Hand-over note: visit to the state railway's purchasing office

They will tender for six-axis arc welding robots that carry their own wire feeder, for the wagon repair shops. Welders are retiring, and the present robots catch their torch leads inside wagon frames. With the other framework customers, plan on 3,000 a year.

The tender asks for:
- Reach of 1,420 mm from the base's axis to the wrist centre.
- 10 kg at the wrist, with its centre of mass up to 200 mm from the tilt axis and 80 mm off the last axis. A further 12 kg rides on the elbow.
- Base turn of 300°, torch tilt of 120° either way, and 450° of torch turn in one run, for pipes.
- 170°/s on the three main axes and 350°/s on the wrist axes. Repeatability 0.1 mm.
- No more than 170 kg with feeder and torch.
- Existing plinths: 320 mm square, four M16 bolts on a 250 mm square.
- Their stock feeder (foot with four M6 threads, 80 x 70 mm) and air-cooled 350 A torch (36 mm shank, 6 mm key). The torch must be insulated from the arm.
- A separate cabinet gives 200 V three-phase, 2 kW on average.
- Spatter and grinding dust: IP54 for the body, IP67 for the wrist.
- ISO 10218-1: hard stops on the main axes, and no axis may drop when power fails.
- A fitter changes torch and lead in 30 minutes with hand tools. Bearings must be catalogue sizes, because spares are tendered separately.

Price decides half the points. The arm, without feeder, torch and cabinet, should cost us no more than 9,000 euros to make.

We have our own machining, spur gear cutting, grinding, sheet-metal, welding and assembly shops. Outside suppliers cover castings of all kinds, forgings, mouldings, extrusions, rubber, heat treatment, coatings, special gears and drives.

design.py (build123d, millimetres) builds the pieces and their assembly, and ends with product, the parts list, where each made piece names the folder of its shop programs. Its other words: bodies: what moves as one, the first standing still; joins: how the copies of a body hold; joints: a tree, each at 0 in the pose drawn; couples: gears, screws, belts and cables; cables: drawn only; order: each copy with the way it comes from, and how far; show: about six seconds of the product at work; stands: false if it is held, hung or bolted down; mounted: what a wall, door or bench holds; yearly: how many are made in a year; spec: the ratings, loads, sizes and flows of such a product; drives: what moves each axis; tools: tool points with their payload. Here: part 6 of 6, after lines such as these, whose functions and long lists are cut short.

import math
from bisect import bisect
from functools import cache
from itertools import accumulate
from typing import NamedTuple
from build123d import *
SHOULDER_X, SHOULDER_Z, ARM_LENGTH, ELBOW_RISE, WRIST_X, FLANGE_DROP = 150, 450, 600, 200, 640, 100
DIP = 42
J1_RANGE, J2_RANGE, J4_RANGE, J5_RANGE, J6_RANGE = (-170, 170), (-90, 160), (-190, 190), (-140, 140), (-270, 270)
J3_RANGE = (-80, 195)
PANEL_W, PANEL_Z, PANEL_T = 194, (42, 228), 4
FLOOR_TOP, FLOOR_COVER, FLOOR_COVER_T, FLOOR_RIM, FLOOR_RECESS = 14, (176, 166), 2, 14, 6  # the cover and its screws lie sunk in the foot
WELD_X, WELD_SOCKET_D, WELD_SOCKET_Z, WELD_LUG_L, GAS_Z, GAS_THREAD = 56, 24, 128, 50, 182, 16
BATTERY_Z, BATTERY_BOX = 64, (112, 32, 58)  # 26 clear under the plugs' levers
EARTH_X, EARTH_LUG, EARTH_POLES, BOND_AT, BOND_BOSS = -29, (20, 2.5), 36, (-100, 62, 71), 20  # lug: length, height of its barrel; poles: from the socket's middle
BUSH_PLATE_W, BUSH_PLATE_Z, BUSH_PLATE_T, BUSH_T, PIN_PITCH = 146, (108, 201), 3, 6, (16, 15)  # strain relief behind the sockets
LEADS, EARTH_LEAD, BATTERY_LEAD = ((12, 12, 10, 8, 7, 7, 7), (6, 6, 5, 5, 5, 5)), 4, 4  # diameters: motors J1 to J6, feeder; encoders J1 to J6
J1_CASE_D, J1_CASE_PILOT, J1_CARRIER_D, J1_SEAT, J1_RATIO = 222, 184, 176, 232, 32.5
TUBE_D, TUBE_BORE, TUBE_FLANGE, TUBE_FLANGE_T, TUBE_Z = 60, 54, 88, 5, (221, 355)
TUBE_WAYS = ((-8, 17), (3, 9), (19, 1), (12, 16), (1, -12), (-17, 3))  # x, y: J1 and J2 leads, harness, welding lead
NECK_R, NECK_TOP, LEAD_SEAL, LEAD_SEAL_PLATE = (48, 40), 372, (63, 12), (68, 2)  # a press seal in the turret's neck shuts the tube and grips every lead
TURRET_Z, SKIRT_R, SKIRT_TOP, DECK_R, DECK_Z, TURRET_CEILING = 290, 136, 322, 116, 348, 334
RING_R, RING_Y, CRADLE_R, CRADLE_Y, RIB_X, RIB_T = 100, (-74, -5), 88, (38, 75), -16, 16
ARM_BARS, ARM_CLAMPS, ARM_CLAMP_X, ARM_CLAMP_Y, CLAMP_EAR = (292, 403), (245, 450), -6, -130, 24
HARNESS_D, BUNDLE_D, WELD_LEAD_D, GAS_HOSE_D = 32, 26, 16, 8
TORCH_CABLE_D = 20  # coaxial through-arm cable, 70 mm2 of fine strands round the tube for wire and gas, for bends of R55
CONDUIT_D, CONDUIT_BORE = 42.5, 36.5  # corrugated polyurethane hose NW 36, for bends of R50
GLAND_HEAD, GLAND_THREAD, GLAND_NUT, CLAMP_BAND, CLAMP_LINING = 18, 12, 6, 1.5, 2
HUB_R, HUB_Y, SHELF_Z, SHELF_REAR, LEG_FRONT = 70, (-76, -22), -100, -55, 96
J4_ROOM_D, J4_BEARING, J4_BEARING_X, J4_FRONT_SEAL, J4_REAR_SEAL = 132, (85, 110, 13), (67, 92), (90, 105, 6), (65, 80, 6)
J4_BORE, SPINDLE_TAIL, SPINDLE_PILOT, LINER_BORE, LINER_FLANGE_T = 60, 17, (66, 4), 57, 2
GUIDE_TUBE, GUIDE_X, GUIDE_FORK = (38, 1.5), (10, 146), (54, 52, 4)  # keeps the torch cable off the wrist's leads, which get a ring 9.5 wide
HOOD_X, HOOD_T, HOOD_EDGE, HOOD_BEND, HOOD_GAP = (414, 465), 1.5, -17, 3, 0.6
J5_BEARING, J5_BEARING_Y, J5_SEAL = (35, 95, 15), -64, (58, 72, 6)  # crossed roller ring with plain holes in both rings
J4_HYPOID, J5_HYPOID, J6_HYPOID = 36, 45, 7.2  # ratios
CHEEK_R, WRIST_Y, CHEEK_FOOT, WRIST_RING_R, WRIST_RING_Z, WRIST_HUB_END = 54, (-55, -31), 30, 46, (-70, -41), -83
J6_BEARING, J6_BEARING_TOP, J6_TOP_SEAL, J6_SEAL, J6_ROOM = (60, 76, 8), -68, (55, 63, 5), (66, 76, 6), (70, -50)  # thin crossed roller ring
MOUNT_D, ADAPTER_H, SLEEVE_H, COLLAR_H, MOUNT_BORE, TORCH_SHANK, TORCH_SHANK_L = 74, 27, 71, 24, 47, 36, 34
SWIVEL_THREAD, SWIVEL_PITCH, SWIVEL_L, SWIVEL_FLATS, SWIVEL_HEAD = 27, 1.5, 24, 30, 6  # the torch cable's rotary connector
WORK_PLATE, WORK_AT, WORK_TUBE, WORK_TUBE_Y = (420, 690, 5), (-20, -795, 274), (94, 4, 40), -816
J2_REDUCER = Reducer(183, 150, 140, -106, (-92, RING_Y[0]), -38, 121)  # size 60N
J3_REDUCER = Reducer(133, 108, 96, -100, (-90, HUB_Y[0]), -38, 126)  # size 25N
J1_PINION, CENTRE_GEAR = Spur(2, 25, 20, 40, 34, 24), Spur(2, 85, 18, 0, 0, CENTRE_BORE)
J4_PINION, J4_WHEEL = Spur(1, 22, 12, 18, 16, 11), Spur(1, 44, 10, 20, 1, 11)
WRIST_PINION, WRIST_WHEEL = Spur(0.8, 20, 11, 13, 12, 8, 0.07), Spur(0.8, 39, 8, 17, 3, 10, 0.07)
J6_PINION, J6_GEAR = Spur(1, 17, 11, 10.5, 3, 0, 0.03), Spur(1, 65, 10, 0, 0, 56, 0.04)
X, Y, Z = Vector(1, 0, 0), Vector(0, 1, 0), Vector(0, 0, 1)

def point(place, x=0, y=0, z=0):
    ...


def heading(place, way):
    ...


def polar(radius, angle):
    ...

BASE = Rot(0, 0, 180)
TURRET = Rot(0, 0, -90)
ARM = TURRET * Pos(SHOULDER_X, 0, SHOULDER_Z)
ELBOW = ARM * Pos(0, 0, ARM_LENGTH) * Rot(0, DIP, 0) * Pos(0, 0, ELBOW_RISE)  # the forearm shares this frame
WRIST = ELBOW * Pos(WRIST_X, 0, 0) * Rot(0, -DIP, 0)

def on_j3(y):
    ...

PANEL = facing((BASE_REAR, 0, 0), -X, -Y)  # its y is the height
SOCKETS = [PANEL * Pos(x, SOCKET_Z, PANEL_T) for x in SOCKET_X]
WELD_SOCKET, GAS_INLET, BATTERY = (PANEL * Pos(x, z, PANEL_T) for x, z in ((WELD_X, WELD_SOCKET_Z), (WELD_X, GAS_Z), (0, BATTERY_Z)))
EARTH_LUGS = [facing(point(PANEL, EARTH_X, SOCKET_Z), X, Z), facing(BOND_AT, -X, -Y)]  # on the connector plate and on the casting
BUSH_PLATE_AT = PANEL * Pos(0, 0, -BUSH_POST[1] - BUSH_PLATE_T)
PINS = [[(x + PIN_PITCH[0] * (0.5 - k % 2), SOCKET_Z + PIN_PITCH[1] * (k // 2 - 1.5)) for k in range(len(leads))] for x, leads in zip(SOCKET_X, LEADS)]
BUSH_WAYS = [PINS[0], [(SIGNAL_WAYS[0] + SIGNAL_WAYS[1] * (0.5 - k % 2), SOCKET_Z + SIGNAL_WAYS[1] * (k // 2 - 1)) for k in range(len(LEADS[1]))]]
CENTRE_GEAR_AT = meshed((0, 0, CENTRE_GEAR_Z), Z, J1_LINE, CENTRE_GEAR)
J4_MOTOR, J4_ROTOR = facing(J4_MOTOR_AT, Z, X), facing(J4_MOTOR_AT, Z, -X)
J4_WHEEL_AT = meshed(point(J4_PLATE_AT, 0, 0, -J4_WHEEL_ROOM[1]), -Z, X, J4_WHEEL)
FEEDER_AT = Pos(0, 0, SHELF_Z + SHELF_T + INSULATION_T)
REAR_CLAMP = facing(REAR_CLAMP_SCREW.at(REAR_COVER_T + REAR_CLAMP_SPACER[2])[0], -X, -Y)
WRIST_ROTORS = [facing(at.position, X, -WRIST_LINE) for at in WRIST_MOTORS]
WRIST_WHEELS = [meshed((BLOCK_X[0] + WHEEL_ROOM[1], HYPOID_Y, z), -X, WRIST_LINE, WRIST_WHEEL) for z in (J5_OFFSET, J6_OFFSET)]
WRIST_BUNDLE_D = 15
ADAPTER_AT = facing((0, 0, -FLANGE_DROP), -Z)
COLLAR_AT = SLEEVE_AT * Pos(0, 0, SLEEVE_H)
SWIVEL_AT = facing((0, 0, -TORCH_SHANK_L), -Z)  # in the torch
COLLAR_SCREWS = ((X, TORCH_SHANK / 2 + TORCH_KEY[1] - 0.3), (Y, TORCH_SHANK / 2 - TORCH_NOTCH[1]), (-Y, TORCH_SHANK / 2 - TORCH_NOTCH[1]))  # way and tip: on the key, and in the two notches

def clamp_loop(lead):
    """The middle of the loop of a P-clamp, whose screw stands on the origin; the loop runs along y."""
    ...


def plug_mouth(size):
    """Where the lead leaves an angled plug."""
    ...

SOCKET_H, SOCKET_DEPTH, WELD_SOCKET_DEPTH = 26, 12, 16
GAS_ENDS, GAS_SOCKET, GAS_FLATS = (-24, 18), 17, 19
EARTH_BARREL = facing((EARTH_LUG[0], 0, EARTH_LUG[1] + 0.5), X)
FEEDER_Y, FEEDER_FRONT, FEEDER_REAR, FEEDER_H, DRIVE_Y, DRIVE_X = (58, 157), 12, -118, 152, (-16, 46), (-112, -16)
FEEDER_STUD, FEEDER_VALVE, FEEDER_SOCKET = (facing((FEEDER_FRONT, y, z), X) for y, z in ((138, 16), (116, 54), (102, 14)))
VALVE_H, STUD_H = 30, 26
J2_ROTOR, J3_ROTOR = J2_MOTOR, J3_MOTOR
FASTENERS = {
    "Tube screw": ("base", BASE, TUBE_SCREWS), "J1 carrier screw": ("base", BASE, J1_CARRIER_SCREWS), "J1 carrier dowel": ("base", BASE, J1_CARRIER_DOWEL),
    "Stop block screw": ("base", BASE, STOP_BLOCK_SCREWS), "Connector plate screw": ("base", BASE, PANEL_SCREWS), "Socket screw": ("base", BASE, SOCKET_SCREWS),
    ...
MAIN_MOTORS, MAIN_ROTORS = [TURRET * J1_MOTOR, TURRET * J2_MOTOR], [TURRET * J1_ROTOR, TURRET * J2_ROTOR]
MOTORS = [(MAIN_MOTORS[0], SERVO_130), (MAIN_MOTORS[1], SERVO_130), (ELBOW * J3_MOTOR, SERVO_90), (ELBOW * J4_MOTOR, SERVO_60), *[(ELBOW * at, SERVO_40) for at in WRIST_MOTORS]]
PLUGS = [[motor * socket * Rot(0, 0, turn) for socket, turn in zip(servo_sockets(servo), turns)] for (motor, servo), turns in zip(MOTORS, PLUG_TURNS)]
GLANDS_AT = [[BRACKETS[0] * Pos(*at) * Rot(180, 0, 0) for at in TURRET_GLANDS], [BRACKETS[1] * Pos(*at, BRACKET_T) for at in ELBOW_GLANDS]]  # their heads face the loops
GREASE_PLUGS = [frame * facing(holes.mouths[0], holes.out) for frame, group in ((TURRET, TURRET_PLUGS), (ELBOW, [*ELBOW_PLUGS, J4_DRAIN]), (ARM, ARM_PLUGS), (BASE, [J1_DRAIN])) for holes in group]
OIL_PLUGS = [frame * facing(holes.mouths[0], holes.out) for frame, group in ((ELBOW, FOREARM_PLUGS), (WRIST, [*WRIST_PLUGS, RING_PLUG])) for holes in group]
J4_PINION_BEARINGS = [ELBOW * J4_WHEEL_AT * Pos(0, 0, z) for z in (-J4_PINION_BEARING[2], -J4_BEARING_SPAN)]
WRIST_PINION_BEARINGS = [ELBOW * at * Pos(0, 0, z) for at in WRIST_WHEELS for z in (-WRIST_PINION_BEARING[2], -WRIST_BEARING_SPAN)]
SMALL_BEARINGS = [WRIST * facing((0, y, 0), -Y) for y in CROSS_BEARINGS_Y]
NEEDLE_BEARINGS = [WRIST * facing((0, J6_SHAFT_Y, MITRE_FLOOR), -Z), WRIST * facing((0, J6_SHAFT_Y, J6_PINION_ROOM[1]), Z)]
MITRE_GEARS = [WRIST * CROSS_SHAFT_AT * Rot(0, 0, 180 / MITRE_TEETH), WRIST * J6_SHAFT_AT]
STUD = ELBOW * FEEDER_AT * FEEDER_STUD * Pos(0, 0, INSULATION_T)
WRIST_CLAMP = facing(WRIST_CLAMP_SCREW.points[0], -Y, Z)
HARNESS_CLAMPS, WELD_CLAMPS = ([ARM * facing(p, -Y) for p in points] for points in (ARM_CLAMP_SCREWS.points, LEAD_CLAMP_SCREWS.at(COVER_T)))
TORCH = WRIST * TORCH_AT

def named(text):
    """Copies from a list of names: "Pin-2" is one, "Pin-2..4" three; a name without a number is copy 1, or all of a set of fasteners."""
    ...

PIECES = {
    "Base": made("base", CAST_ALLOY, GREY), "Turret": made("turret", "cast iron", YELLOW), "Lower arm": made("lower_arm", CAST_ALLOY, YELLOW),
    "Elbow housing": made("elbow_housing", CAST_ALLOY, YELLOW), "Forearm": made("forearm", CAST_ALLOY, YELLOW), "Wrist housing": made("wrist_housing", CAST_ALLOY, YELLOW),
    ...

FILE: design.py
BODIES = {body: named(text) + [copy for name, (on, _, _) in FASTENERS.items() if on == body for copy in named(name)] for body, text in {
    "base": "Base, Cable tube, J1 liner, Tube O-ring, Cable bush, Bush plate, Bush spacer-1..4, Earth lug-1..2, J1 reducer carrier, Stop block, Connector plate, Harness socket, Harness plug, "
            "Signal socket, Signal plug, Welding socket, Welding lug, Gas inlet, Gas inlet nut, Battery box, Panel gasket, Floor gasket, Floor cover, Drain O-ring, Grease plug-10, Work plate, Work tube",
    "turret": "Turret, J1 reducer case, J1 O-ring, Centre bearing outer ring, Tube seal, J1 bumper, Main stator-1..2, Main encoder-1..2, Main motor O-ring-1..2, J2 reducer case, J2 O-ring, "
              "J2 bumper-1..2, Turret bracket, Grease plug-1..3, Large motor plug-1..2, Large encoder plug-1..2, Lead seal, Lead seal plates, "
              "Harness gland-1, Harness gland insert-1, Harness gland nut-1, Lead gland-1, Lead gland insert-1, Lead gland nut-1",
    "J1 input": "J1 reducer input, Centre gear, Centre bearing inner ring", "J1 rotor": "Main rotor-1, J1 pinion, J1 end washer", "J2 rotor": "Main rotor-2, J2 reducer input",
    "arm": "Lower arm, J2 reducer carrier, J3 reducer carrier, J2 bumper-3, J3 bumper-3, Harness clamp-1..2, Cable cover, Lead clamp-1..2, Lead clamp nut-1..2, "
           "Harness clamp lining-1..2, Lead clamp lining-1..2, Carrier O-ring-1..2, J2 washer plate, J3 washer plate, Grease plug-8..9",
    "elbow": "Elbow housing, J3 reducer case, J3 O-ring, J3 stator, J3 encoder, J3 motor O-ring, J3 bumper-1..2, J4 bearing outer ring-1..2, J4 retainer, J4 front seal, J4 rear cover, "
             "J4 rear seal, Guide tube, Guide fork, J4 pinion housing, J4 pinion bearing outer ring-1..2, J4 motor plate, J4 stator, J4 encoder, J4 motor O-ring, Feeder shelf, Feeder pad, "
             "Feeder housing, Feeder insulator, Feeder drive, Feeder pressure knob, Feeder clamp knob, Feeder gas valve, Feeder stud bush, Feeder power stud, Insulating bush-1..7, "
             "Harness bracket, Grease plug-4..7, Large motor plug-3, Large encoder plug-3, Small motor plug-1, Small encoder plug-1, "
             "Retainer O-ring, Rear cover O-ring, J4 housing O-ring, J4 guard, J4 bearing spacer, Bush washer-1..7, Feeder shield, Rear clamp, Rear clamp lining, Rear clamp spacer, "
             "Harness gland-2, Harness gland insert-2, Harness gland nut-2, Lead gland-2, Lead gland insert-2, Lead gland nut-2",
    "J3 rotor": "J3 rotor, J3 reducer input", "J4 rotor": "J4 rotor, J4 motor pinion, J4 end washer",
    "J4 pinion": "J4 hypoid pinion, J4 wheel key, J4 pinion shim, J4 pinion spacer, J4 wheel, J4 wheel washer, J4 pinion bearing inner ring-1..2",
    "forearm": "Forearm, J4 spindle, J4 ring gear, J4 bearing inner ring-1..2, J5 bearing outer ring, J5 seal, Wrist gear block, Wrist motor plate, Wrist pinion bearing outer ring-1..4, "
               "Wrist stator-1..2, Wrist encoder-1..2, Wrist motor O-ring-1..2, Small motor plug-2..3, Small encoder plug-2..3, Wrist clamp, Side gasket, Side cover, Hood, Hood lip, Vent, "
               "Wrist clamp lining, J4 liner, J4 bearing shim, J4 ring shim, Gear block shim, Bulkhead, Oil plug-1..2",
    "J5 rotor": "Wrist rotor-1, Wrist motor pinion-1, Small end washer-1", "J6 rotor": "Wrist rotor-2, Wrist motor pinion-2, Small end washer-2",
    "J5 pinion": "J5 hypoid pinion, Wrist wheel key-1, Wrist pinion shim-1, Wrist pinion spacer-1, Wrist wheel-1, Wrist wheel washer-1, Wrist pinion bearing inner ring-1..2",
    "J6 pinion": "J6 hypoid pinion, Wrist wheel key-2, Wrist pinion shim-2, Wrist pinion spacer-2, Wrist wheel-2, Wrist wheel washer-2, Wrist pinion bearing inner ring-3..4",
    "wrist": "Wrist housing, Wrist washer plate, J5 bearing inner ring, J5 ring gear, Small bearing outer ring-1..2, Cross sleeve, J6 bush, Needle bearing-1..2, Wrist gasket, "
             "Needle spacer, Thrust washer-1..2, J5 wear sleeve, Wrist cover, J6 upper seal, J6 bearing outer ring, Bearing ring, Ring cord, J6 bearing shim, J6 lower seal, Oil plug-3..6",
    "cross shaft": "Cross shaft, Cross key, Cross spacer, J6 ring gear, Cross shaft washer, Mitre gear-1, Mitre pin-1, Small shim, Small bearing inner ring-1..2",
    "J6 shaft": "J6 pinion shaft, Mitre gear-2, Mitre pin-2",
    "flange": "Flange, Flange lip, Flange nut, J6 gear, J6 spacer, J6 bearing inner ring, Torch adapter, Torch sleeve, Torch collar, Collar set screw-1..3, Hose cuff, "
              "Swivel socket, Torch body, Torch neck, Torch insulator, Torch nozzle, Contact tip",
    "cable end": "Swivel stem",
}.items()}


def pressed(into, text):
    return [[copy, named(into)[0], "press"] for copy in named(text)]


# Besides these: thread locker on every screw and on the flange nut, which also seals the holes that are tapped through, and liquid gasket under the motor plates of J4 and the wrist
# The guide tube is TIG welded; the outer rings of the J4 bearings are set in a retaining compound; the lips of hood and flange are glued with epoxy to bare, roughened steel
JOINS = [*pressed("Turret", "Tube seal, Lead seal"), *pressed("Centre gear", "Centre bearing inner ring"), *pressed("Base", "J1 carrier dowel"), ["Cable bush-1", "Bush plate-1", "glue"],
         ["Hood lip-1", "Hood-1", "glue"], ["Flange lip-1", "Flange-1", "glue"],
         *pressed("J1 reducer case", "Turret dowel"), *pressed("J2 reducer carrier", "J2 dowel"), *pressed("J3 reducer carrier", "J3 dowel"),
         *[[ring, "Elbow housing-1", "glue"] for ring in named("J4 bearing outer ring-1..2")], *pressed("J4 spindle", "J4 bearing inner ring-1..2, Spindle dowel"),
         *pressed("J4 retainer", "J4 front seal"), *pressed("J4 rear cover", "J4 rear seal"), ["Guide tube-1", "Guide fork-1", "weld"],
         *pressed("J4 pinion housing", "J4 pinion bearing outer ring-1..2, J4 plate dowel"), *pressed("J4 hypoid pinion", "J4 pinion bearing inner ring-1..2, J4 wheel key"),
         *pressed("Forearm", "J5 seal, Gear block dowel"), *pressed("Wrist gear block", "Wrist pinion bearing outer ring-1..4, Motor plate dowel"),
         *pressed("J5 hypoid pinion", "Wrist pinion bearing inner ring-1..2, Wrist wheel key-1"), *pressed("J6 hypoid pinion", "Wrist pinion bearing inner ring-3..4, Wrist wheel key-2"),
         *pressed("Wrist housing", "Small bearing outer ring-1..2, J5 wear sleeve, J6 upper seal, J6 bush"), *pressed("J6 bush", "Needle bearing-1..2"),
         *pressed("Cross shaft", "Cross key, Mitre pin-1"), *pressed("J6 pinion shaft", "Mitre pin-2"),
         *pressed("Bearing ring", "J6 lower seal"), *pressed("Flange", "J6 gear, Adapter dowel"), *pressed("Torch sleeve", "Sleeve dowel, Collar dowel"),
         ["Work tube-1", "Work plate-1", "rests"]]


def hinge(name, on, moves, place, way=Z, **more):
    return {"name": name, "type": "hinge", "on": on, "moves": moves, "at": place.position, "axis": heading(place, way), **more}


def from_pose(ends, pose):
    return [end - pose for end in ends]


JOINTS = [hinge("J1", "base", "turret", TURRET * Pos(0, 0, TURRET_Z), range=from_pose(J1_RANGE, 90)), hinge("J2", "turret", "arm", ARM * Pos(0, RING_Y[0], 0), Y, range=J2_RANGE),
          hinge("J3", "arm", "elbow", ELBOW * Pos(on_j3(HUB_Y[0])), -Y, range=from_pose(J3_RANGE, -DIP)), hinge("J4", "elbow", "forearm", ELBOW * Pos(J4_BEARING_X[1], 0, 0), X, range=J4_RANGE),
          hinge("J5", "forearm", "wrist", WRIST * Pos(0, J5_BEARING_Y - 7, 0), -Y, range=from_pose(J5_RANGE, DIP - 90)),
          hinge("J6", "wrist", "flange", WRIST * Pos(0, 0, J6_BEARING_TOP - 4), range=J6_RANGE),
          hinge("J1 input", "turret", "J1 input", TURRET * CENTRE_GEAR_AT), hinge("J1 rotor", "turret", "J1 rotor", MAIN_ROTORS[0], -Z), hinge("J2 rotor", "turret", "J2 rotor", MAIN_ROTORS[1], -Z),
          hinge("J3 rotor", "elbow", "J3 rotor", ELBOW * J3_ROTOR), hinge("J4 pinion", "elbow", "J4 pinion", J4_PINION_BEARINGS[0], -Z), hinge("J4 rotor", "elbow", "J4 rotor", ELBOW * J4_ROTOR),
          *[hinge(f"{j} pinion", "forearm", f"{j} pinion", at, -Z) for j, at in zip(("J5", "J6"), WRIST_PINION_BEARINGS[::2])],
          *[hinge(f"{j} rotor", "forearm", f"{j} rotor", ELBOW * at) for j, at in zip(("J5", "J6"), WRIST_ROTORS)],
          hinge("J6 shaft", "wrist", "J6 shaft", NEEDLE_BEARINGS[1]), hinge("cross shaft", "wrist", "cross shaft", SMALL_BEARINGS[0]),
          hinge("cable swivel", "flange", "cable end", TORCH * SWIVEL_AT)]


def couple(follows, drive, ratio, between, **more):
    return {"follows": follows, "drive": drive, "ratio": ratio, "between": named(between), **more}


# The J6 ring gear rides in the wrist, so that tilting J5 also turns the J6 pinion; that share stands only in the J6 drive
COUPLES = [couple("J1 input", "J1", -J1_RATIO, "J1 reducer input, J1 reducer carrier", unit=True),
           couple("J1 rotor", "J1 input", -CENTRE_GEAR.teeth / J1_PINION.teeth, "J1 pinion, Centre gear"),
           couple("J2 rotor", "J2", J2_REDUCER.ratio, "J2 reducer input, J2 reducer carrier", unit=True),
           couple("J3 rotor", "J3", -J3_REDUCER.ratio, "J3 reducer input, J3 reducer carrier", unit=True),
           couple("J4 pinion", "J4", J4_HYPOID, "J4 hypoid pinion, J4 ring gear", unit=True), couple("J4 rotor", "J4 pinion", -J4_WHEEL.teeth / J4_PINION.teeth, "J4 motor pinion, J4 wheel"),
           couple("J5 pinion", "J5", J5_HYPOID, "J5 hypoid pinion, J5 ring gear", unit=True),
           couple("J5 rotor", "J5 pinion", -WRIST_WHEEL.teeth / WRIST_PINION.teeth, "Wrist motor pinion-1, Wrist wheel-1"),
           couple("J6 shaft", "J6", -J6_GEAR.teeth / J6_PINION.teeth, "J6 pinion shaft, J6 gear"), couple("cross shaft", "J6 shaft", 1, "Mitre gear-1, Mitre gear-2"),
           couple("J6 pinion", "cross shaft", J6_HYPOID, "J6 hypoid pinion, J6 ring gear", unit=True),
           couple("J6 rotor", "J6 pinion", -WRIST_WHEEL.teeth / WRIST_PINION.teeth, "Wrist motor pinion-2, Wrist wheel-2")]

# Rated and peak torque: the lesser of what the gearing bears and what the motor gives through it
DRIVES = [{"joint": joint, "by": named(by), "rated": rated, "peak": peak, "speed": speed, "brake": True, **more} for joint, by, rated, peak, speed, more in (
    ("J1", "Main stator-1, Main rotor-1", 490, 1100, 210, {}), ("J2", "Main stator-2, Main rotor-2", 600, 1300, 190, {}), ("J3", "J3 stator, J3 rotor", 240, 450, 210, {}),
    ("J4", "J4 stator, J4 rotor", 55, 110, 400, {}), ("J5", "Wrist stator-1, Wrist rotor-1", 26, 70, 400, {}), ("J6", "Wrist stator-2, Wrist rotor-2", 12, 24, 600, {"with": "J5"}))]


def first(text):
    return {"put": named(text)}


def put(text, frame, way, travel):
    return {"put": [text] if text[0] == "@" else named(text), "from": heading(frame, way), "travel": travel}


def fit(name, travel=0):
    """A set of screws or dowels, along its own axis."""
    _, frame, these = FASTENERS[name]
    return put(name, frame, these.out, travel or these.length + 5)


def group(name, *steps):
    return {"group": name, "steps": list(steps)}


def rings(name, k=1):
    return f"{name} inner ring-{k}, {name} outer ring-{k}"


def motor(name, k=1):
    return f"{name} stator-{k}, {name} encoder-{k}, {name} rotor-{k}"


def along(name, places, travel, *numbers):
    """Copies that each come along their own z."""
    return [put(f"{name}-{k}", places[k - 1], Z, travel) for k in numbers]


def plugs(k):
    size, number = ("Large", "Small")[k // 3], k % 3 + 1
    return put(f"{size} motor plug-{number}, {size} encoder plug-{number}", MOTORS[k][0], X, 14)


def glands(k, frame):
    """Both glands of a bracket, and their nuts from the other side."""
    return [step for name in ("Harness gland", "Lead gland") for step in (put(f"{name}-{k}, {name} insert-{k}", frame, -Y, 20), put(f"{name} nut-{k}", frame, Y, 12))]


def lined(name, k=1):
    return f"{name}-{k}, {name} lining-{k}"


def lay_key(text, wheel):
    """Along the shaft, then down into its seat."""
    return {"put": named(text), "path": [heading(wheel, X * 4), heading(wheel, Z * 25)]}


def wrist_drive(j, k):
    """The hypoid pinion and its wheel go into the gear block from both ends; a sleeve backs the rear inner ring while the pinion is pressed in."""
    return [put(rings("Wrist pinion bearing", 2 * k - 1), ELBOW, -X, 35),
            group(f"{j} hypoid", first(f"{j} hypoid pinion"), put(f"Wrist pinion shim-{k}", ELBOW, -X, 60), put(rings("Wrist pinion bearing", 2 * k), ELBOW, -X, 60),
                  put(f"Wrist pinion spacer-{k}", ELBOW, -X, 50)),
            put(f"@{j} hypoid", ELBOW, X, 60), lay_key(f"Wrist wheel key-{k}", ELBOW * WRIST_WHEELS[k - 1]),
            put(f"Wrist wheel-{k}", ELBOW, -X, 25), put(f"Wrist wheel washer-{k}", ELBOW, -X, 15), fit(f"{j} wheel screw", 20)]


def wrist_motor(j, k):
    return [group(f"{j} motor", first(motor("Wrist", k)), put(f"Wrist motor O-ring-{k}", ELBOW, X, 30), put(f"Wrist motor pinion-{k}", ELBOW, X, 30), put(f"Small end washer-{k}", ELBOW, X, 10),
                  fit(f"{j} end screw"), plugs(k + 3)), put(f"@{j} motor", ELBOW, -X, 40)]


# The J2 and J3 input gears come loose with their reducers; they go on the motors' shafts, and come out with the motors
ORDER = [
    first("Base"), put("J1 liner", BASE, Z, 30), put("Cable tube", BASE, Z, 145), put("Tube O-ring", BASE, Z, 130), fit("Tube screw", 150), fit("J1 carrier dowel"),
    put("Stop block", BASE, Z, 20), fit("Stop block screw"), put("Drain O-ring", BASE, Z, 10), *along("Grease plug", GREASE_PLUGS, 15, 10),
    group("J1 reducer", first("J1 reducer case, J1 reducer carrier, J1 reducer input"), fit("Turret dowel")),
    put("@J1 reducer", BASE, Z, 140), fit("J1 carrier screw"), put("J1 O-ring", BASE, Z, 80),
    put("Centre gear", BASE, Z, 60), fit("Centre gear screw", 50), put(rings("Centre bearing"), TURRET, Z, 30),
    group("turret", first("Turret"), put("Tube seal", TURRET, -Z, 70), put("J1 bumper", TURRET, -Z, 40), fit("J1 bumper screw"), *along("Grease plug", GREASE_PLUGS, 20, 1, 2, 3)),
    put("@turret", TURRET, Z, 140), fit("Turret screw"), put("Lead seal, Lead seal plates", TURRET, Z, 20),
    group("J1 motor", first(motor("Main", 1)), put("Main motor O-ring-1", TURRET, -Z, 70), put("J1 pinion", TURRET, -Z, 60), put("J1 end washer", TURRET, -Z, 10), fit("J1 end screw")),
    put("@J1 motor", TURRET, Z, 90), fit("J1 motor screw", 210),
    group("J2 reducer", first("J2 reducer case, J2 reducer carrier, J2 reducer input"), fit("J2 dowel"), put("J2 O-ring", TURRET, Y, 80)), put("@J2 reducer", TURRET, -Y, 90), fit("J2 case screw"),
    group("J2 motor", first(motor("Main", 2)), put("Main motor O-ring-2", TURRET, -Y, 70)), put("@J2 motor", TURRET, Y, 150), fit("J2 motor screw", 210), fit("J2 end screw", 60),
    plugs(0), plugs(1), put("J2 bumper-1..2", TURRET, -Y, 30), fit("J2 bumper screw"),
    group("turret bracket", first("Turret bracket"), *glands(1, TURRET)), put("@turret bracket", TURRET, -Y, 30), fit("Turret bracket screw"),
    group("lower arm", first("Lower arm"), put("J2 bumper-3, J3 bumper-3", ARM, Y, 20), fit("Arm bumper screw"), fit("Head bumper screw"), *[put(lined("Harness clamp", k), ARM, -Y, 60) for k in (1, 2)],
          fit("Harness clamp screw", 50), *along("Grease plug", GREASE_PLUGS, 45, 8, 9)),
    put("Carrier O-ring-1", ARM, -Y, 10), put("@lower arm", ARM, -Y, 60), put("J2 washer plate", ARM, -Y, 45), fit("J2 carrier screw", 70),

    group("forearm", first("Forearm"), put(lined("Wrist clamp"), ELBOW, -Y, 75), fit("Wrist clamp screw", 75),
          put("J5 seal", ELBOW, Y, 15), put(rings("J5 bearing"), ELBOW, -Y, 45), fit("J5 bearing screw", 40), put("J5 ring gear", ELBOW, -Y, 30),
          group("wrist housing", first("Wrist housing"), put(rings("Small bearing", 2), WRIST, Y, 60), put(rings("Small bearing", 1), WRIST, Y, 50), put("Cross sleeve", WRIST, Y, 40),
                put("J6 upper seal", WRIST, -Z, 35), put("J5 wear sleeve", WRIST, -Y, 30), put("Wrist washer plate", WRIST, Y, 30), *along("Oil plug", OIL_PLUGS, 15, 3, 4, 5)),
          put("@wrist housing", WRIST, Y, 50), fit("Wrist screw", 60),
          group("J6 bush", first("J6 bush"), put("Needle bearing-1", WRIST, Z, 15), put("Needle spacer", WRIST, -Z, 20), put("Needle bearing-2", WRIST, -Z, 15)),
          put("@J6 bush", WRIST, -Z, 50),
          group("cross shaft", first("Cross shaft"), put("Small shim", WRIST, -Y, 35), put("Mitre gear-1", WRIST, Y, 25), put("Mitre pin-1", MITRE_GEARS[0], X, 20)),
          put("@cross shaft", WRIST, Y, 70), put("Cross spacer", WRIST, -Y, 15), put("Cross key", MITRE_GEARS[0], X, 5), put("J6 ring gear", WRIST, -Y, 20),
          put("Cross shaft washer", WRIST, -Y, 15), fit("Cross shaft screw"), put("Thrust washer-1", WRIST, Y, 30), put("Mitre gear-2", WRIST, Y, 30),
          group("J6 shaft", first("J6 pinion shaft"), put("Thrust washer-2", WRIST, Z, 50)), put("@J6 shaft", WRIST, -Z, 70), put("Mitre pin-2", WRIST, Y, 22),
          group("flange", first("Flange"), group("bearing ring", first("Bearing ring"), put("J6 lower seal", WRIST, -Z, 12), *along("Oil plug", OIL_PLUGS, 15, 6)), put("@bearing ring", WRIST, Z, 60),
                put("J6 bearing shim", WRIST, Z, 40), put(rings("J6 bearing"), WRIST, Z, 40), put("J6 spacer", WRIST, Z, 30), put("J6 gear", WRIST, Z, 30), put("Flange nut", WRIST, Z, 20), put("Flange lip", WRIST, Z, 20),
                put("Ring cord", WRIST, Z, 30), fit("Adapter dowel")),
          put("@flange", WRIST, -Z, 40), fit("Bearing ring screw"), put("Wrist gasket", WRIST, Y, 90), put("Wrist cover", WRIST, Y, 90), fit("Wrist cover screw"),
          group("wrist drives", first("Wrist gear block"), *wrist_drive("J5", 1), *wrist_drive("J6", 2), fit("Motor plate dowel"),
                group("motor plate", first("Wrist motor plate"), put("Bulkhead", ELBOW, -X, 10)), put("@motor plate", ELBOW, -X, 15),
                fit("Motor plate screw"), *wrist_motor("J5", 1), *wrist_motor("J6", 2), fit("Wrist motor screw", 125)),
          fit("Gear block dowel", 45), put("Gear block shim", ELBOW, -Y, 45), put("@wrist drives", ELBOW, -Y, 70), fit("Gear block screw", 65),
          put("Side gasket", ELBOW, -Y, 25), put("Side cover", ELBOW, -Y, 25), fit("Side cover screw", 35), *along("Oil plug", OIL_PLUGS, 15, 1, 2),
          put("Vent", ELBOW, X, 15), group("hood", first("Hood"), put("Hood lip", ELBOW, X, 20)), put("@hood", ELBOW, Y, 80), fit("Upper hood screw"), fit("Lower hood screw")),

    group("elbow", first("Elbow housing"),
          group("spindle", first("J4 spindle"), put("J4 bearing shim", ELBOW, -X, 100), put(rings("J4 bearing", 2), ELBOW, -X, 95), put("J4 bearing spacer", ELBOW, -X, 85),
                put(rings("J4 bearing", 1), ELBOW, -X, 70), fit("Spindle dowel"), put("J4 liner", ELBOW, X, 115)), put("@spindle", ELBOW, X, 110),
          group("retainer", first("J4 retainer"), put("J4 front seal", ELBOW, -X, 15), put("Retainer O-ring", ELBOW, -X, 10)), put("@retainer", ELBOW, X, 25), fit("Retainer screw"),
          put("J4 ring shim", ELBOW, -X, 60), put("J4 ring gear", ELBOW, -X, 60), put("@forearm", ELBOW, X, 20), fit("Spindle screw", 120),
          group("rear cover", first("J4 rear cover"), put("J4 rear seal", ELBOW, X, 15), put("Rear cover O-ring", ELBOW, X, 10)), put("@rear cover", ELBOW, -X, 20), fit("Rear cover screw"),
          group("guide", first("Guide tube"), put("Guide fork", ELBOW, Y, 25)), put("@guide", ELBOW, -X, 140), fit("Guide screw"),
          group("J4 pinion", first("J4 pinion housing"), put(rings("J4 pinion bearing", 1), ELBOW, -Z, 35),
                group("J4 hypoid", first("J4 hypoid pinion"), put("J4 pinion shim", ELBOW, -Z, 55), put(rings("J4 pinion bearing", 2), ELBOW, -Z, 55), put("J4 pinion spacer", ELBOW, -Z, 45)),
                put("@J4 hypoid", ELBOW, Z, 55),
                lay_key("J4 wheel key", ELBOW * J4_WHEEL_AT), put("J4 wheel", ELBOW, -Z, 25), put("J4 wheel washer", ELBOW, -Z, 12), fit("J4 wheel screw"),
                fit("J4 plate dowel"), put("J4 motor plate", ELBOW, -Z, 15), *along("Grease plug", GREASE_PLUGS, 12, 7), put("J4 housing O-ring", ELBOW, Z, 60)),
          put("@J4 pinion", ELBOW, -Z, 70), fit("J4 housing screw", 55),
          group("J3 reducer", first("J3 reducer case, J3 reducer carrier, J3 reducer input"), fit("J3 dowel"), put("J3 O-ring", ELBOW, Y, 70)), put("@J3 reducer", ELBOW, -Y, 75), fit("J3 case screw"),
          group("J3 motor", first(motor("J3")), put("J3 motor O-ring", ELBOW, -Y, 50), plugs(2)), put("@J3 motor", ELBOW, Y, 150), fit("J3 motor screw", 180),
          fit("J3 end screw", 55), put("Carrier O-ring-2", ELBOW, -Y, 10), put("J3 bumper-1..2", ELBOW, -Y, 30), fit("J3 bumper screw"),
          group("J4 motor", first(motor("J4")), put("J4 motor O-ring", ELBOW, Z, 40), put("J4 motor pinion", ELBOW, Z, 35), put("J4 end washer", ELBOW, Z, 10), fit("J4 end screw")),
          put("@J4 motor", ELBOW, -Z, 50), fit("J4 motor screw", 140), plugs(3), *along("Grease plug", GREASE_PLUGS, 12, 4, 5, 6),
          group("elbow bracket", first("Harness bracket"), *glands(2, ELBOW)), put("@elbow bracket", ELBOW, -Y, 30), fit("Elbow bracket screw")),
    put("@elbow", ARM, Y, 30), put("J3 washer plate", ARM, -Y, 30), fit("J3 carrier screw", 50), put("J4 guard", ELBOW, X, 80), fit("Guard screw"),

    group("cable cover", first("Cable cover"), *[put(lined("Lead clamp", k), ARM, -Y, 10) for k in (1, 2)], fit("Lead clamp screw"), put("Lead clamp nut-1..2", ARM, Y, 10)),
    put("@cable cover", ARM, -Y, 20), fit("Cable cover screw"),
    group("connector plate", first("Connector plate"), put("Harness socket, Harness plug", BASE, -X, 25), put("Signal socket, Signal plug", BASE, -X, 25), fit("Socket screw"),
          put("Welding socket, Welding lug", BASE, -X, 75), fit("Welding socket screw"), put("Gas inlet", BASE, -X, 30), put("Gas inlet nut", BASE, X, 25),
          put("Battery box", BASE, -X, 10), fit("Battery box screw"), put("Earth lug-1", BASE, X, 10), fit("Earth screw"), put("Bush spacer-1..4", BASE, X, 15),
          group("bush", first("Bush plate"), put("Cable bush", BASE, X, 10)), put("@bush", BASE, X, 10), fit("Bush screw")),
    put("Earth lug-2", BASE, -X, 20), fit("Bond screw", 25), put("Panel gasket", BASE, -X, 10), put("@connector plate", BASE, -X, 100), fit("Connector plate screw"),
    put("Floor gasket", BASE, -Z, 10), put("Floor cover", BASE, -Z, 10), fit("Floor cover screw"),
    group("feeder", first("Feeder shelf"), put("Feeder pad", ELBOW, Z, 10),
          put("Feeder housing, Feeder insulator, Feeder drive, Feeder pressure knob, Feeder clamp knob, Feeder gas valve, Feeder stud bush, Feeder power stud", ELBOW, Z, 20),
          put("Insulating bush-5..7", ELBOW, -Y, 10), put("Bush washer-5..7", ELBOW, -Y, 10), fit("Feeder drive screw"),
          put("Insulating bush-1..4", ELBOW, -Z, 10), put("Bush washer-1..4", ELBOW, -Z, 10), fit("Feeder screw"), put("Feeder shield", ELBOW, X, 10), fit("Shield screw")),
    put("@feeder", ELBOW, Z, 240), fit("Shelf screw"), put("Rear clamp spacer", ELBOW, -X, 10), put(lined("Rear clamp"), ELBOW, -Y, 45), fit("Rear clamp screw"),
    put("Torch adapter", WRIST, -Z, 15), fit("Adapter screw", 40), group("sleeve", first("Torch sleeve"), fit("Sleeve dowel"), fit("Collar dowel")), put("@sleeve", WRIST, -Z, 15),
    put("Hose cuff", WRIST, -Z, 40), put("Torch collar", WRIST, -Z, 15), fit("Mount screw"),
    group("torch", first("Torch body, Torch neck, Torch insulator, Torch nozzle, Contact tip"), put("Swivel socket, Swivel stem", WRIST, Z, 30)), put("@torch", WRIST, -Z, 45),
    *[put(f"Collar set screw-{k}", WRIST * COLLAR_AT, way, 25) for k, (way, _) in enumerate(COLLAR_SCREWS, 1)],
    group("work", first("Work plate"), put("Work tube", Pos(), Z, 10)), put("@work", Pos(), -Z, 60),
]


def on(body, *points, frame=None):
    """Stations of a cable in its link's frame: a point, or a point and a direction."""
    frame = frame or {"base": BASE, "turret": TURRET, "arm": ARM, "wrist": WRIST}.get(body, ELBOW)
    return [(body, point(frame, *p[0]), heading(frame, p[1]).normalized()) if len(p) == 2 else (body, point(frame, *p), None) for p in points]


def at_face(body, place, z=0, sense=-1):
    return [(body, point(place, z=z), heading(place, Z * sense))]


def way(*runs):
    """The stations in a row; those without a direction take it from their neighbours."""
    line = [station for run in runs for station in run]
    return [(body, here, ahead if ahead is not None else ((here - line[k - 1][1]).normalized() + (line[k + 1][1] - here).normalized()).normalized()) for k, (body, here, ahead) in enumerate(line)]


def beside(line, x, y):
    """A strand that lies off a centre line, without twist."""
    strand, across = [], Vector(3, 2, 1)
    for body, here, ahead in line:
        across = (across - ahead * across.dot(ahead)).normalized()
        strand.append((body, here + across * x + ahead.cross(across) * y, ahead))
    return strand


def cable(d, finish, *runs):
    return {"d": d, "finish": finish, "through": [list(station) for station in way(*runs)]}


def plug(body, motor, k):
    return at_face(body, PLUGS[motor][k] * plug_mouth(MOTORS[motor][1].sockets[k]))


def gland(body, bracket, k, sense):
    """Straight through a gland, from its nut to its head or back."""
    return [station for z in (-GLAND_THREAD, GLAND_HEAD)[::sense] for station in at_face(body, GLANDS_AT[bracket][k], z, sense)]


def clamp(body, place, lead, sense=1):
    """Straight through a P-clamp."""
    return [(body, point(place * Pos(clamp_loop(lead)), y=7 * sense * end), heading(place, Y * sense)) for end in (-1, 1)]


def up_the_tube(k):
    """A way through the J1 tube and its seal."""
    levels = ("base", 0, 110), ("base", 45, 230), ("turret", 90, TUBE_Z[1]), ("turret", 90, NECK_TOP + LEAD_SEAL_PLATE[1])
    return [(body, point(BASE * Rot(0, 0, turn), *TUBE_WAYS[k], z), Z) for body, turn, z in levels]


def from_panel(start, depth, through, rise):
    """From the connector plate through the bush, and round a loop that hangs free in the base to the foot of a rising strand; the loops' lay on each other isn't drawn."""
    y, z, foot = -through[0], through[1], point(BASE.inverse(), *rise[0][1])
    r = min(z - LOOP_Z, LOOP_X - foot.X) / 2
    low, middle = LOOP_Z + (z - LOOP_Z - 2 * r) / 4, foot.X + r
    return [*at_face("base", BASE * PANEL * Pos(*start), PANEL_T - depth), *on("base", ((BUSH_FACE - BUSH_T - BUSH_PLATE_T, y, z), X), ((middle, y, z), X),
            ((middle + r, (2 * y + foot.Y) / 3, (z + low) / 2), (0, (foot.Y - y) / 200, -1)), ((middle, (y + 4 * foot.Y) / 5, low), (-1, (foot.Y - y) / 200, 0)),
            ((foot.X, foot.Y, low + r), Z)), *rise]


def lead(socket, k, rise, *runs):
    return cable(LEADS[socket][k], (POWER, SIGNAL)[socket], from_panel(PINS[socket][k], SOCKET_DEPTH, BUSH_WAYS[socket][k], rise), *runs)


def to_pole(socket, x, end):
    """Onto a pole at the upper or lower end of a socket's back."""
    return at_face("base", BASE * SOCKETS[socket] * Pos(x, end * EARTH_POLES), -SOCKET_DEPTH, 1)


def from_lug(k):
    return at_face("base", BASE * EARTH_LUGS[k] * EARTH_BARREL, 0, 1)


POWER, SIGNAL, EARTH = "black rubber", "#2c2c30 rubber", "#8aa51e plastic"
BUSH_FACE, LOOP_X, LOOP_Z = BUSH_PLATE_AT.position.X + BUSH_T, 102, FLOOR_TOP + 9
LOWER_LOOP = on("turret", (-325, -205, -148), (-195, -238, -146), (-68, -243, -108), frame=ARM) + on("arm", (0, -246, -30), (-5, -216, 74), (ARM_CLAMP_X, -165, 171))
UPPER_LOOP = on("arm", (-9, -163, 510), (-6, -238, 577)) + on("elbow", (31, -283, 603), (90, -293, 616), (138, -269, 613), (163, -222, 597), (159, -159, 574), frame=ARM)
SLEEVES = (way(gland("turret", 0, 0, 1)[1:], LOWER_LOOP, clamp("arm", HARNESS_CLAMPS[0], BUNDLE_D)[:1]),
           way(clamp("arm", HARNESS_CLAMPS[1], BUNDLE_D)[1:], UPPER_LOOP, gland("elbow", 1, 0, -1)[:1]))
HARNESS = way(up_the_tube(4), on("turret", ((-60, -16, 432), -X), ((-180, -4, 400), (-5, 0, -4))), gland("turret", 0, 0, 1)[:1], *SLEEVES, gland("elbow", 1, 0, -1)[1:])
# Where the seal, the glands and the clamps grip it, the harness is potted in polyurethane to a solid round
POTTED = up_the_tube(4)[2:], gland("turret", 0, 0, 1), *[clamp("arm", at, BUNDLE_D) for at in HARNESS_CLAMPS], gland("elbow", 1, 0, -1)
# Round J3's power lead lie the gas hose, the leads of J3's encoder to J6's, and the feeder's
STRANDS = [beside(HARNESS, *polar((BUNDLE_D - d) / 2, 39 * k)) for k, d in enumerate((GAS_HOSE_D, *[LEADS[n % 2][n // 2] for n in range(5, 13)]))]
UNDER_ELBOW = on("elbow", ((119, -28, -116), (-6, 11, 2)), ((84, -13, -107), -X), ((27, -12, -97), (-20, 1, 4))) + clamp("elbow", ELBOW * REAR_CLAMP, WRIST_BUNDLE_D)
SLACK = on("forearm", ((242, -24, -18), X), ((314, -30, 41), X), ((380, -48, -22), X)) + clamp("forearm", ELBOW * WRIST_CLAMP, WRIST_BUNDLE_D, -1)
WRIST_TURNS = [[((493, -36, 22), Z), ((468, -36, 47), -X)], [((483, -45, 25), Z), ((449, -47, 47), -X)], [((489, -39, -25), -Z), ((466, -39, -48), -X)], [((475, -39, -26), -Z), ((446, -44, -48), -X)]]


def wrist_lead(k):
    """Under the elbow to the clamp on its rear cover, between guide tube and liner, in a slack wave to the forearm's clamp, and round a service loop to its motor."""
    (y, z), lay = polar((LINER_BORE + GUIDE_TUBE[0]) / 4, 164 + 16 * k), polar((WRIST_BUNDLE_D - 0.4 - LEADS[k % 2][4]) / 2, 90 * k - 45)
    return [*beside(UNDER_ELBOW, -lay[1], lay[0]), *on("elbow", ((SPINDLE_TAIL + 8, y, z), X)), *on("forearm", ((GUIDE_X[1], y, z), X)), *beside(SLACK, *lay),
            *on("forearm", *WRIST_TURNS[k]), *plug("forearm", 4 + k // 2, k % 2)]


# Supply: the controller stands in a cabinet of its own and plugs into the two sockets on the base.
#   200 V three-phase from its six amplifiers and 24 V, 4 A for the brakes: power socket, one lead a motor with U, V, W, earth and the brake pair.
#     Amplifier limits: J1, J2 20 A, 2.5 mm2; J3 10 A, 1.5 mm2; J4 7 A, 0.75 mm2; J5, J6 5 A, 0.5 mm2. The breaker and a fused 24 V output for each brake are in the cabinet.
#     Poles: J1 and J2 on the six of 40 A, J3 to J6 on the twelve of 10 A; six brakes, feeder motor and gas valve on 16 of the 17.
#   Earth: from the power socket's frame to a screw of its own on the connector plate, to another on a bare boss in the base, and in each motor lead to that motor's frame.
#   5 V, 1 A and the serial pairs of the six encoders: 26 poles of the signal socket, one screened lead an encoder.
#   6 V from the battery box keeps the encoders' turn counts: battery lead to the signal socket.
#   42 V, 4 A for the feeder's motor and 24 V for its gas valve, from the welding source: power socket, feeder lead.
#   Welding current, 350 A: welding socket, welding lead, feeder stud, torch cable, torch, all insulated from the arm; the return lead is on the work.
#   Stop: the buttons on cabinet and pendant open both contactors ahead of the amplifiers and cut the 24 V, so that all six brakes close.
# All leads are torsion cable for 360 degrees a metre. J1 twists 0.6 m from the bush to the turret's seal by 170 degrees, J4 0.53 m from clamp to clamp by 190.
# The torch cable is fast in the feeder and ends in a swivel at the torch, so that the turns of J4 and J6 don't add up in it.
# Gas passes from the inlet through its hose, the feeder's valve and the torch cable to the nozzle; both stand as cables and the bought units' passages aren't drawn
# The welding wire comes from its drum to the rear of the feeder in a liner that belongs to the cell
# The torch cable is 40 longer than its straight way. The slack lies in a wave in the forearm and a bow before the hood, and feeds the loop at the ends of J5; the hose slides in the forearm's mouth
TORCH_WAVE = on("forearm", ((292, 10, -31), (12, 1, 0)))
CONDUIT = way(on("forearm", ((360, 17, -18), (2, 0, 1)), ((HOOD_X[1], 13, 34), (24, -1, 11)), ((538, 9, 54), (18, -1, 0))), on("wrist", ((3, 0, WRIST_RING_Z[1]), (-1, 0, -20))),
              at_face("flange", TORCH, -TORCH_SHANK_L, 1))
CABLES = [
    lead(0, 0, up_the_tube(0), plug("turret", 0, 0)),  # J1
    lead(1, 0, up_the_tube(1), on("turret", ((6, 14, 480), Z)), plug("turret", 0, 1)),
    lead(0, 1, up_the_tube(2), plug("turret", 1, 0)),  # J2
    lead(1, 1, up_the_tube(3), on("turret", (34, 40, 412), (58, 112, 416)), plug("turret", 1, 1)),
    lead(0, 2, HARNESS, on("elbow", ((132, 45, -167), (0, 2, -1)), (101, 80, -186)), plug("elbow", 2, 0)),  # J3
    lead(1, 2, STRANDS[1], on("elbow", ((138, 70, -164), (0, 3, -1)), (98, 115, -186)), plug("elbow", 2, 1)),
    lead(0, 3, STRANDS[2], on("elbow", ((128, -30, -178), -Z)), plug("elbow", 3, 0)),  # J4
    lead(1, 3, STRANDS[3], on("elbow", ((134, -38, -186), -Z)), plug("elbow", 3, 1)),
    *[lead(k % 2, 4 + k // 2, STRANDS[4 + k], wrist_lead(k)) for k in range(4)],  # J5, J6
    lead(0, 6, STRANDS[8], on("elbow", ((126, 54, -112), Y), ((76, 102, -85), (-6, 0, 1))), at_face("elbow", ELBOW * FEEDER_AT * FEEDER_SOCKET, 12)),  # feeder
    cable(GAS_HOSE_D, "#1c1c1c rubber", from_panel((WELD_X, GAS_Z), -GAS_ENDS[0] - GAS_SOCKET, (WELD_X, GAS_Z), STRANDS[0]),
          on("elbow", ((138, 56, -108), (0, 4, 1)), ((96, 116, -49), (-3, 0, 1))), at_face("elbow", ELBOW * FEEDER_AT * FEEDER_VALVE, VALVE_H)),  # gas
    cable(BATTERY_LEAD, SIGNAL, at_face("base", BASE * BATTERY), on("base", ((-100, 0, BATTERY_Z), X), ((-70, -2, 94), Z)), to_pole(1, 0, -1)),  # battery
    cable(EARTH_LEAD, EARTH, from_lug(0), on("base", ((-93, 29, 196), X), ((-78, 45, 196), Y)), to_pole(0, -9, 1)),  # earth to the plate
    cable(EARTH_LEAD, EARTH, from_lug(1), on("base", ((-82, 20, 71), X), ((-48, 36, 90), (0, 1, 1)), ((-76, 52, 124), -X)), to_pole(0, 0, -1)),  # earth to the base, long enough to lay the plate aside
    cable(WELD_LEAD_D, POWER, from_panel((WELD_X, WELD_SOCKET_Z), WELD_SOCKET_DEPTH + WELD_LUG_L, (WELD_X, WELD_SOCKET_Z), up_the_tube(5)),
          on("turret", ((-71, 10, 427), -X), ((-132, -3, 396), (-6, -5, -6))), gland("turret", 0, 1, 1),
          on("turret", (-272, -176, -98), (-195, -238, -74), (-100, -264, -30), frame=ARM), on("arm", (-2, -256, 41), (24, -204, 112)),
          *[clamp("arm", at, WELD_LEAD_D) for at in WELD_CLAMPS], on("arm", (18, -219, 610)),
          on("elbow", (53, -287, 638), (115, -303, 639), (187, -243, 632), frame=ARM), gland("elbow", 1, 1, -1), on("elbow", ((130, 54, -80), Y)), at_face("elbow", STUD, STUD_H)),  # welding lead
    *[cable(BUNDLE_D, POWER, run) for run in POTTED],
    *[cable(HARNESS_D, "#77766c rubber", sleeve) for sleeve in SLEEVES],  # fabric sleeves round the two loops
    cable(TORCH_CABLE_D, POWER, on("elbow", ((DRIVE_X[1] + 6, 0, 0), X), ((GUIDE_X[1], 0, 0), X)), TORCH_WAVE, CONDUIT[:-1],
          at_face("cable end", TORCH * SWIVEL_AT, SWIVEL_HEAD)),  # current, wire and gas to the torch
    cable(CONDUIT_D, POWER, CONDUIT),  # the corrugated hose round it where it is in the open, drawn smooth
]


def welding(angle, lift=0):
    """Joint values that hold the torch upright at this angle round the inside of the work tube."""
    swing = WRIST.position.Y - WORK_TUBE_Y
    x, y = polar(swing, 90 + angle)
    reach, height = math.hypot(x, y + WORK_TUBE_Y) - SHOULDER_X, WRIST.position.Z + lift - SHOULDER_Z
    span, forearm = math.hypot(reach, height), math.hypot(WRIST_X, ELBOW_RISE)
    j1 = math.degrees(math.atan2(x, -y - WORK_TUBE_Y))
    j2 = math.atan2(reach, height) - math.acos((ARM_LENGTH ** 2 + span ** 2 - forearm ** 2) / (2 * ARM_LENGTH * span))
    dip = math.degrees(math.atan2(ARM_LENGTH * math.cos(j2) - height, reach - ARM_LENGTH * math.sin(j2)) + math.atan2(ELBOW_RISE, WRIST_X))
    values = j1, math.degrees(j2), math.degrees(j2) + DIP - dip, 0, dip - DIP, angle - j1
    return {f"J{k}": round(value, 2) for k, value in enumerate(values, 1)}


SHOW = [{"move": welding(0, 120), "seconds": 0.4}, {"move": {"J1": -40, "J2": -15, "J3": 25, "J4": 70, "J5": -20, "J6": -90}, "seconds": 0.9}, {"move": welding(-180, 120), "seconds": 0.9},
        {"move": welding(-180), "seconds": 0.4}, *[{"move": welding(angle), "seconds": 0.25, "steady": True} for angle in range(-150, 181, 30)], {"move": welding(180, 120), "seconds": 0.4}]

product = {
    "name": "Hollow-wrist arc welding robot, six axes, 10 kg", "yearly": 3000, "pieces": PIECES, "bodies": BODIES, "joins": JOINS, "joints": JOINTS, "couples": COUPLES, "drives": DRIVES,
    "tools": [{"on": "Flange-1", "at": point(WRIST * ADAPTER_AT), "payload_kg": 10}], "cables": CABLES, "order": ORDER, "show": SHOW,
    "stands": False, "mounted": ["Base-1", "Work plate-1"],
    "spec": {"grams": 152000, "volts": 200, "watts": 2000, "ip": 54,
             "loads": [{"on": "Flange-1", "newtons": 100, "way": -Z}, {"on": "Feeder shelf-1", "newtons": 120, "way": -Z}]},  # 10 kg at the wrist, 12 kg on the elbow
}
